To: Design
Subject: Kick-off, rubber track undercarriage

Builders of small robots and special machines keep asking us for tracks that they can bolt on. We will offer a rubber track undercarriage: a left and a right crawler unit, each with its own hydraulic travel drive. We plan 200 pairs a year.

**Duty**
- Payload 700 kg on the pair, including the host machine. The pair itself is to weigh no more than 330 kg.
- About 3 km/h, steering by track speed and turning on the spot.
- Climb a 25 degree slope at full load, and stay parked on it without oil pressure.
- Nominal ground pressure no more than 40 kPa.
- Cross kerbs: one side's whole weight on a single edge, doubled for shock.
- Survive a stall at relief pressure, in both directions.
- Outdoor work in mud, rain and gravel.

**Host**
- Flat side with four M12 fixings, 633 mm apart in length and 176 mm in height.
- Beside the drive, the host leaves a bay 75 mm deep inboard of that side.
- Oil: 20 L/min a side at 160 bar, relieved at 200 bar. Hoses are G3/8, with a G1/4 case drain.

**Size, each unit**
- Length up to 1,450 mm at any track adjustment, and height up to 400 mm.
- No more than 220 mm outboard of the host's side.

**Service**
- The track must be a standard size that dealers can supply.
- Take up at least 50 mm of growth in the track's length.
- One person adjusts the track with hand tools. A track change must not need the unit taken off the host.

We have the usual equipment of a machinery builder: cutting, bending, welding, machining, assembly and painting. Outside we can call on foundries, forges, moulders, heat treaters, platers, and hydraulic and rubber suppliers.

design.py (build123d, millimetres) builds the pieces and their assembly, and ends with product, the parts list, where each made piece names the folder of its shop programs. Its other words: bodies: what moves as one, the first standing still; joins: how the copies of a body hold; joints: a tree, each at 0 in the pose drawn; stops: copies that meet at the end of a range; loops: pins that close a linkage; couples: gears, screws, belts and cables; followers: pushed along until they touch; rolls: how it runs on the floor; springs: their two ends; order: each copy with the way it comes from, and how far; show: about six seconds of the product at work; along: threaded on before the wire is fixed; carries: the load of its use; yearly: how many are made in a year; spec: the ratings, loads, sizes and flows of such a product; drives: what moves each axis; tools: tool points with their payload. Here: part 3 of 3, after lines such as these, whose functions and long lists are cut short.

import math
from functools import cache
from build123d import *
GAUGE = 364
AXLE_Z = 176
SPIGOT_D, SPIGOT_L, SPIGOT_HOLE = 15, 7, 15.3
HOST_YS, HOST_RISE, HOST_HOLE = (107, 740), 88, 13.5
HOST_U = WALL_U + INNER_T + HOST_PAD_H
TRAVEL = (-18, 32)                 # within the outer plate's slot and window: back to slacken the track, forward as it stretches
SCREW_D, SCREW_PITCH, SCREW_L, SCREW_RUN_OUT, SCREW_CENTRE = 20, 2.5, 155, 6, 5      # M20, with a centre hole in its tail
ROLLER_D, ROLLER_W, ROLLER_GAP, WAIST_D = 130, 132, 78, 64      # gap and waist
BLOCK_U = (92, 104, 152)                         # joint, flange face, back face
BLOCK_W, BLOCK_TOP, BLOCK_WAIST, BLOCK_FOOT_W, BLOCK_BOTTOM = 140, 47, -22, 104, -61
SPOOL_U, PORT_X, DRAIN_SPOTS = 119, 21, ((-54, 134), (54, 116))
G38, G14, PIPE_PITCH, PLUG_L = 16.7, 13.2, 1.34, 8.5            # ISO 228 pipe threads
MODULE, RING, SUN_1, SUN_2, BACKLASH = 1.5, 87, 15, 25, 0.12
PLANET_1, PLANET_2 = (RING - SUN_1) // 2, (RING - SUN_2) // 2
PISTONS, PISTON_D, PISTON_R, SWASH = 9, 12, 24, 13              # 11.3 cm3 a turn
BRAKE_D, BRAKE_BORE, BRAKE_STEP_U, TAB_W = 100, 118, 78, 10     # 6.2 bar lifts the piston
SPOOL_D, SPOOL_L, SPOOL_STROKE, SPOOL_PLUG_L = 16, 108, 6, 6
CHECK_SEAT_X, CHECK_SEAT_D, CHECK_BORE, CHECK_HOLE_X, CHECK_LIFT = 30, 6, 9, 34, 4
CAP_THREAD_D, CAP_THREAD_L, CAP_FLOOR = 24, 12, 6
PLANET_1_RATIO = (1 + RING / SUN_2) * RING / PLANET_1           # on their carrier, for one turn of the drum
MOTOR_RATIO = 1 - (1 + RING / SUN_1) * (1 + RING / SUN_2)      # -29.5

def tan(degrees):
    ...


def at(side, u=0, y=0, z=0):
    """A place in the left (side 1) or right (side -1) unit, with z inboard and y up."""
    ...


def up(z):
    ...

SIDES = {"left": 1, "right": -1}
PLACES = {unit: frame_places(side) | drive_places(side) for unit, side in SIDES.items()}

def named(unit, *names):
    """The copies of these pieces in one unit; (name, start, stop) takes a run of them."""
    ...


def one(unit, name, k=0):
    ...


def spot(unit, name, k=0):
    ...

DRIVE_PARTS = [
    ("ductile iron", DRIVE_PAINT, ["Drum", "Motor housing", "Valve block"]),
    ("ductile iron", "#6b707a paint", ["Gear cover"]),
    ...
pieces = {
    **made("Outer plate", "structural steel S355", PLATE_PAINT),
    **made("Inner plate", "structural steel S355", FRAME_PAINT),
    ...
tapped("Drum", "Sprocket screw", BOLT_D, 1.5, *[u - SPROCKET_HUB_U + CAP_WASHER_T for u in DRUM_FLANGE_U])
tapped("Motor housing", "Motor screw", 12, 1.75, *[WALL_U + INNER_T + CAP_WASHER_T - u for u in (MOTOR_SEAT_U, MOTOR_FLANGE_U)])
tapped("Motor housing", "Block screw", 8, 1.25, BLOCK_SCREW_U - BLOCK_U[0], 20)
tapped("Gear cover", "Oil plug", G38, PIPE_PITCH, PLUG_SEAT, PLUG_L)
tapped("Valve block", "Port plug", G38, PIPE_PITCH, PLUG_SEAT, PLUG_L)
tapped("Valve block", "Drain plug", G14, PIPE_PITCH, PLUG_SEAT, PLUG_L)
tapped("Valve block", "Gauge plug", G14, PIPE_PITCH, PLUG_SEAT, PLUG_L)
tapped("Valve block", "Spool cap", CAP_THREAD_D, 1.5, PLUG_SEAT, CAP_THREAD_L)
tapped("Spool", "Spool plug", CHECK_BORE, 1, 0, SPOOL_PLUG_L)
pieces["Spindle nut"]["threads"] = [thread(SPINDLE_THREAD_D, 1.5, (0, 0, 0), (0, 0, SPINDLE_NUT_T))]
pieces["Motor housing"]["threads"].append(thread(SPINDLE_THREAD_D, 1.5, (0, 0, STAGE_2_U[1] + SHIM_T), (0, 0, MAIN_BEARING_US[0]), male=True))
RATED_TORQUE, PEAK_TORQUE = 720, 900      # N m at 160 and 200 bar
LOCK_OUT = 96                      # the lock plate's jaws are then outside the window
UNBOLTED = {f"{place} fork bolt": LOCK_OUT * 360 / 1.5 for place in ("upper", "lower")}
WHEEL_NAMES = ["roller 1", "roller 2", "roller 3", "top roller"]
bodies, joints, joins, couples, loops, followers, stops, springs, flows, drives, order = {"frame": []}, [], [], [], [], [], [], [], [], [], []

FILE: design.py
for unit, side in SIDES.items():
    def hinge(name, members, at_piece, k=0, on="frame", axis=(1, 0, 0)):
        bodies[f"{unit} {name}"] = members
        joints.append({"name": f"{unit} {name}", "type": "hinge", "on": on, "moves": f"{unit} {name}", "at": spot(unit, at_piece, k), "axis": list(axis)})

    def slide(name, members, at_piece, k, on, axis, travel, **more):
        bodies[f"{unit} {name}"] = members
        joints.append({"name": f"{unit} {name}", "type": "slide", "on": on, "moves": f"{unit} {name}", "at": spot(unit, at_piece, k), "axis": list(axis),
                       "range": list(travel), **more})

    def oil(start, end, **valves):
        """A passage between two points of the drive, and how its valves stand when it is open and shut."""
        flows.append({"of": "hydraulic oil", "bar": 200, "in": list((at(side) * Pos(*start)).position), "out": list((at(side) * Pos(*end)).position),
                      **{state: {f"{unit} {name}": value for name, value in stands.items()} for state, stands in valves.items()}})

    def geared(name, drive, ratio, follower, driver):
        couples.append({"follows": f"{unit} {name}", "drive": f"{unit} {drive}", "ratio": ratio, "between": [follower, driver], "unit": True})

    # travel drive
    hinge("sprocket", named(unit, "Sprocket", "Sprocket screw", "Sprocket washer", "Drum", "Gear cover", "Oil plug", "Oil plug O-ring", "Cover wire", "Cover O-ring",
                            "Main bearing outer ring", "Outer bearing spacer", "Drum snap ring", "Drum seal ring", "Drum seal O-ring"), "Drum")
    hinge("motor", named(unit, "Motor shaft", "Input sun", "Cylinder block", "Ball guide", "Block spring", "Brake disc",
                         "Front bearing inner ring", "Rear bearing inner ring"), "Motor shaft")
    geared("motor", "first planet 1", MOTOR_RATIO / PLANET_1_RATIO, one(unit, "Input sun"), one(unit, "First planet"))
    hinge("carrier", named(unit, "Carrier", "Second sun", "Sun snap ring", "First needle cage", "First thrust washer", "First snap ring"), "Carrier")
    geared("carrier", "second planet 1", -PLANET_2 / SUN_2, one(unit, "Second sun"), one(unit, "Second planet"))
    for k, planet in enumerate(named(unit, "First planet")):
        hinge(f"first planet {k + 1}", [planet], "First planet", k, on=f"{unit} carrier")
        geared(f"first planet {k + 1}", "sprocket", PLANET_1_RATIO, planet, one(unit, "Drum"))
    for k, planet in enumerate(named(unit, "Second planet")):
        hinge(f"second planet {k + 1}", [planet], "Second planet", k)
        geared(f"second planet {k + 1}", "sprocket", RING / PLANET_2, planet, one(unit, "Drum"))
    swash_axis = Plane(PLACES[unit]["Retainer plate"][0]).z_dir * side
    hinge("retainer", named(unit, "Retainer plate"), "Retainer plate", axis=swash_axis)
    geared("retainer", "motor", 1, one(unit, "Retainer plate"), one(unit, "Ball guide"))
    for k, (piston, slipper) in enumerate(zip(named(unit, "Piston"), named(unit, "Slipper"))):
        ball, shoe = spot(unit, "Piston", k), f"{unit} slipper {k + 1}"
        height, reach = (ball[2] - AXLE_Z) * tan(SWASH), PISTON_R * tan(SWASH) + 0.5
        slide(f"piston {k + 1}", [piston], "Piston", k, f"{unit} motor", (side, 0, 0), (-reach - height, reach - height))
        bodies[shoe] = [slipper]      # it floats on the swash plate, in its hole in the retainer
        joints.append({"name": shoe, "type": "turn-slide", "on": f"{unit} retainer", "moves": shoe, "at": spot(unit, "Retainer plate"),
                       "axis": list((Vector(ball) - Vector(spot(unit, "Retainer plate"))).normalized()), "about": list(swash_axis),
                       "range": {"slide": [-0.7, 0.7], "turn": [-1.6, 1.6]}})
        loops.append({"between": [f"{unit} piston {k + 1}", shoe], "type": "ball", "at": ball, "axis": [1, 0, 0]})

    # counterbalance valve
    slide("spool", named(unit, "Spool", "Spool plug"), "Spool", 0, "frame", (0, side, 0), (-SPOOL_STROKE, SPOOL_STROKE), holds_by="load")
    brake_room = (0, -(BRAKE_D + BRAKE_BORE) / 4, BRAKE_STEP_U + 1.2)
    for k, way in enumerate((-1, 1)):
        seat, poppet, outward = f"spring seat {k + 1}", f"poppet {k + 1}", (0, way * side, 0)
        slide(seat, [one(unit, "Spring seat", k)], "Spring seat", k, "frame", outward, (0, SPOOL_STROKE))
        followers.append({"joint": f"{unit} {seat}", "between": [one(unit, "Spring seat", k), one(unit, "Spool")], "toward": -1})
        slide(poppet, [one(unit, "Check poppet", k)], "Check poppet", k, f"{unit} spool", outward, (0, CHECK_LIFT), holds_by="load")
        bodies[f"{unit} spool"].append(one(unit, "Check spring", k))
        springs += [{"copy": one(unit, "Spool spring", k), "from": [f"{unit} {seat}", spot(unit, "Spool spring", k)],
                     "to": ["frame", list((PLACES[unit]["Spool cap"][k] * up(CAP_FLOOR)).position)]},
                    {"copy": one(unit, "Check spring", k), "from": [f"{unit} {poppet}", spot(unit, "Check spring", k)],
                     "to": [f"{unit} spool", list((PLACES[unit]["Spool plug"][k] * up(-SPOOL_PLUG_L)).position)]}]
        port, motor = (way * PORT_X, BLOCK_TOP - PLUG_L - 3, SPOOL_U), (way * PISTON_R, 0, BLOCK_U[0] + 4)
        oil(port, (way * BLOCK_W / 2, 0, SPOOL_U))      # pilot
        oil(port, motor, open={"spool": -way * SPOOL_STROKE, poppet: CHECK_LIFT}, shut={"spool": 0, poppet: 0})
        oil(port, brake_room, open={"spool": -way * SPOOL_STROKE}, shut={"spool": 0})
        oil(motor, port, open={"spool": way * SPOOL_STROKE}, shut={"spool": 0})
    oil(brake_room, (DRAIN_SPOTS[1][0], BLOCK_TOP - PLUG_L - 3, DRAIN_SPOTS[1][1]), open={"spool": 0}, shut={"spool": SPOOL_STROKE})
    drives.append({"joint": f"{unit} sprocket", "by": named(unit, "Valve plate", "Cylinder block"), "rated": RATED_TORQUE, "peak": PEAK_TORQUE, "speed": 320, "brake": True})

    # tensioner: with the axle bolts slack, and the strip with its lock plate drawn out, a spanner through the window turns the screw
    bodies[f"{unit} fork"] = named(unit, "Fork bridge", "Fork arm", "Idler axle", "Idler collar",
                                   "Idler bearing inner ring", ("Plate washer", 14, 16), ("Plate bolt", 14, 16), ("Spring washer", 14, 16))
    joints.append({"name": f"{unit} tension", "type": "slide", "on": "frame", "moves": f"{unit} fork", "at": spot(unit, "Idler"), "axis": [0, 1, 0], "range": list(TRAVEL)})
    stops += [{"joint": f"{unit} tension", "at": TRAVEL[0], "between": named(unit, "Idler axle", "Outer plate")},
              {"joint": f"{unit} tension", "at": TRAVEL[1], "between": named(unit, "Idler axle", "Inner plate")},
              {"joint": f"{unit} lock", "at": 0, "between": [one(unit, "Guide strip"), one(unit, "Fork arm")]}]
    for k, (name, angle) in enumerate(UNBOLTED.items()):
        hinge(name, [one(unit, "Fork bolt", k)], "Fork bolt", k, on=f"{unit} fork", axis=(-side, 0, 0))
        joints[-1].update(type="screw", pitch=1.5, range=[0, angle], comes_out=True)
    slide("lock", named(unit, "Guide strip", "Lock plate", "Fork washer", ("Spring washer", 16, 18)), "Guide strip", 0, f"{unit} fork",
          (-side, 0, 0), (0, LOCK_OUT), comes_out=True, after={f"{unit} {name}": angle for name, angle in UNBOLTED.items()})
    hinge("tension screw", named(unit, "Tension screw", "Tension washer", "Tension circlip"), "Tension screw", on=f"{unit} fork", axis=(0, 1, 0))
    joints[-1].update(range=[end * 360 / SCREW_PITCH for end in TRAVEL], after={f"{unit} lock": LOCK_OUT})
    couples.append({"follows": f"{unit} tension", "drive": f"{unit} tension screw", "ratio": SCREW_PITCH / 360, "between": named(unit, "Screw boss", "Tension screw")})

    hinge("idler", named(unit, "Idler", "Idler bearing outer ring", "Idler circlip", "Idler seal"), "Idler", on=f"{unit} fork")
    couples.append({"follows": f"{unit} idler", "drive": f"{unit} sprocket", "between": named(unit, "Idler", "Sprocket"), "belt": one(unit, "Track carcass")})
    for k, name in enumerate(WHEEL_NAMES):
        hinge(name, named(unit, ("Roller", k, k + 1), *[(part, 2 * k, 2 * k + 2) for part in ("Roller bearing outer ring", "Roller circlip", "Roller seal")]), "Roller", k)
        couples.append({"follows": f"{unit} {name}", "drive": f"{unit} idler", "between": [one(unit, "Roller", k), one(unit, "Idler")], "belt": one(unit, "Track")})

    for part, base in (("Screw boss", "Thrust plate"), ("Motor plate", "Inner plate"), ("Host pad", "Inner plate"), ("Fork arm", "Fork bridge"),
                       ("Lock plate", "Guide strip"), (("Thrust stop", 0, 1), "Outer plate"), (("Thrust stop", 1, 2), "Inner plate")):
        joins += [[copy, one(unit, base), "weld"] for copy in named(unit, part)]      # MAG fillets, in a jig, before painting
    for part, seats in (("Swash plate pin", ["Motor housing"]), ("Valve plate pin", ["Valve block"]), ("Drive rivet", ["Valve block"]), ("Gear cover", ["Cover O-ring"]),
                        ("Second needle race", ["Motor housing"]),
                        ("Cover O-ring", ["Drum"]), ("Drum seal O-ring", ["Drum", "Drum seal ring"]), ("Housing seal O-ring", ["Motor housing", "Housing seal ring"])):
        joins += [[copy, one(unit, seat), "press"] for copy in named(unit, part) for seat in seats]

    # order of assembly
    outboard, inboard = [-side, 0, 0], [side, 0, 0]
    ways = (outboard, inboard)

    def put(names, way, travel):
        return {"put": names, "from": list(way), "travel": travel}

    def bolted(numbers, way):
        return [put([one(unit, name, k) for k in numbers], way, 45) for name in ("Plate washer", "Spring washer", "Plate bolt")]

    # each bearing is pressed in from its own side by a tool that bears on both rings; the room behind each seal is packed with grease
    for kind, shaft in (("Roller", "Roller shaft"), ("Idler", "Idler axle")):
        for k, (wheel, bar) in enumerate(zip(named(unit, kind), named(unit, shaft))):
            inner, outer, clips, seals, collars = (named(unit, (f"{kind} {part}", 2 * k, 2 * k + 2))
                                                   for part in ("bearing inner ring", "bearing outer ring", "circlip", "seal", "collar"))
            joins += [[part, wheel, "press"] for part in outer + seals]
            order.append({"group": f"{wheel} complete", "steps": [
                {"put": [wheel]}, put([inner[1], outer[1]], inboard, 40), put([clips[1]], inboard, 25), put([bar], outboard, 160),
                put([inner[0], outer[0]], outboard, 60), put([clips[0]], outboard, 45), *[put([seals[e]], ways[e], 40) for e in (0, 1)],
                *[put([collars[e]], ways[e], 45) for e in (0, 1) if kind == "Roller"]]})

    order += [
        {"group": f"{unit} thrust plate", "steps": [{"put": named(unit, "Thrust plate")}, put(named(unit, "Screw boss"), (0, 1, 0), 30)]},
        {"group": f"{unit} outer plate", "steps": [{"put": named(unit, "Outer plate")}, put([one(unit, "Thrust stop")], inboard, 20)]},
        {"group": f"{unit} screw", "steps": [{"put": named(unit, "Tension screw")}, put(named(unit, "Tension washer"), (0, 1, 0), 35)]},
        {"group": f"{unit} lock", "steps": [{"put": named(unit, "Guide strip")}, put(named(unit, "Lock plate"), inboard, 20)]},
        {"group": f"{unit} tensioner", "steps": [
            {"put": named(unit, "Fork bridge")}, *[put([one(unit, "Fork arm", e)], ways[e], 20) for e in (0, 1)],
            put([f"@{unit} screw"], (0, -1, 0), 50), put(named(unit, "Tension circlip"), (0, 1, 0), 15), put([f"@{unit} thrust plate"], (0, -1, 0), 80),
            put([f"@{one(unit, 'Idler')} complete"], (0, 1, 0), 180), *[put([one(unit, "Idler collar", e)], ways[e], 45) for e in (0, 1)]]},
        {"group": f"{unit} drive", "steps": [{"put": named(unit, *[name for _, _, names in DRIVE_PARTS for name in names])},
                                             *[put(named(unit, name), outboard, 110) for name in ("Sprocket", "Sprocket washer", "Sprocket screw")]]},
        {"group": f"{unit} unit", "steps": [
            {"put": named(unit, "Inner plate")}, put(named(unit, "Motor plate"), outboard, 20), put([one(unit, "Thrust stop", 1)], outboard, 20),
            put(named(unit, "Host pad"), inboard, 20),
            put([one(unit, "Host washer", 2)], outboard, 45), put(named(unit, "Host bolt"), outboard, 80),
            put(named(unit, ("Host washer", 0, 2)), inboard, 45), put(named(unit, "Host nut"), inboard, 45),
            put([f"@{unit} tensioner"], outboard, 160),
            {"put": [f"@{one(unit, 'Roller')} complete"], "path": [[-side * (SPIGOT_L + 3), 0, 0], [0, 0, -ROLLER_D]]},      # up from below the boss
            *[put([f"@{roller} complete"], outboard, 160) for roller in named(unit, ("Roller", 1, 4))], put(named(unit, "Spacer"), outboard, 160),
            *bolted(range(1, 16, 2), inboard),
            put([f"@{unit} drive"], outboard, 120), put(named(unit, "Motor washer"), inboard, 80), put(named(unit, "Motor screw"), inboard, 80),
            # endless: hooked over the sprocket and lifted over the idler, which stands at CHANGE_TRAVEL and is then screwed forward
            {"put": named(unit, "Track", "Track carcass"), "in_place": "wound"},
            put([f"@{unit} outer plate"], outboard, 40), *bolted(range(0, 16, 2), outboard),
            put([f"@{unit} lock"], outboard, LOCK_OUT + 20), put(named(unit, "Fork washer"), outboard, 20),      # once the tension is set
            put(named(unit, ("Spring washer", 16, 18)), outboard, 20), put(named(unit, "Fork bolt"), outboard, 30)]}]
order += [{"put": ["@left unit"]}, put(["@right unit"], (1, 0, 0), 200)]

# Supply: oil from the host's pump, 20 L/min a side at 160 bar, relieved at 200 bar. Its hoses take the place of the plugs in the two
# G3/8 ports of each valve block, and in one G1/4 port, which drains the case. The host's valves steer. Its stop button centres them,
# which opens both ports to tank: the spool springs back, shuts the motor in and vents the brake to the case, and the brake's springs
# apply it. The units carry no cable, board or sensor.
PAYLOAD_KG = 700
SLACK = -1440                      # four turns of the tension screws
UNLOCKED = {**UNBOLTED, "lock": LOCK_OUT}
PRELOAD, IDLER_PULL = 3000, 12600  # N on the idler: as set, and from both runs with the drive stalled
SPROCKET_PULL = 9000               # N, stalled

product = {
    "name": "Rubber track undercarriage, pair of hydraulic crawler units",
    "yearly": 200,
    "pieces": pieces, "bodies": bodies, "joins": joins, "joints": joints, "stops": stops, "couples": couples, "loops": loops, "followers": followers,
    "springs": springs, "drives": drives, "order": order,
    "rolls": {"along": [0, 1, 0], "wheels": [[f"{unit} sprocket", one(unit, "Sprocket")] for unit in SIDES]},
    "tools": [{"on": one(unit, "Inner plate"), "at": [side * (HOST_U - GAUGE / 2), sum(HOST_YS) / 2, AXLE_Z + HOST_RISE], "payload_kg": PAYLOAD_KG / 2}
              for unit, side in SIDES.items()],
    "carries": [{"on": [one(unit, "Inner plate") for unit in SIDES], "newtons": round(PAYLOAD_KG * 9.81)}],
    "show": [*[{"move": {f"{unit} {name}": value for unit in SIDES for name, value in step.items()}, "seconds": 0.5}
               for step in (UNLOCKED, {"tension screw": SLACK}, {"tension screw": 0}, dict.fromkeys(UNLOCKED, 0))],
             {"move": {"roll": 500}, "seconds": 1.2}, {"move": {"roll": -500}, "seconds": 2.2}, {"move": {"roll": 0}, "seconds": 1.2}],
    "spec": {"size": [1256, 553, 352],
             "grams": 270000,
             "mates": [[one(unit, "Valve block"), port] for unit in SIDES for port in ("G3/8", "G1/4")] + [[pad, "M12"] for unit in SIDES for pad in named(unit, ("Host pad", 1, 4, 2))],
             "flows": flows,
             "work": [{"drive": f"{unit} tension screw", "by": "arm", "out": f"{unit} tension", "travel": TRAVEL[1] - TRAVEL[0], "newtons": PRELOAD} for unit in SIDES],
             "loads": [*[{"joint": f"{unit} sprocket", "newton_metres": PEAK_TORQUE} for unit in SIDES],
                       *[{"on": one(unit, "Sprocket"), "newtons": SPROCKET_PULL, "way": [0, 1, 0], "at": spot(unit, "Sprocket")} for unit in SIDES],
                       *[{"on": one(unit, "Idler"), "newtons": IDLER_PULL, "way": [0, -1, 0], "at": spot(unit, "Idler")} for unit in SIDES]]},
}
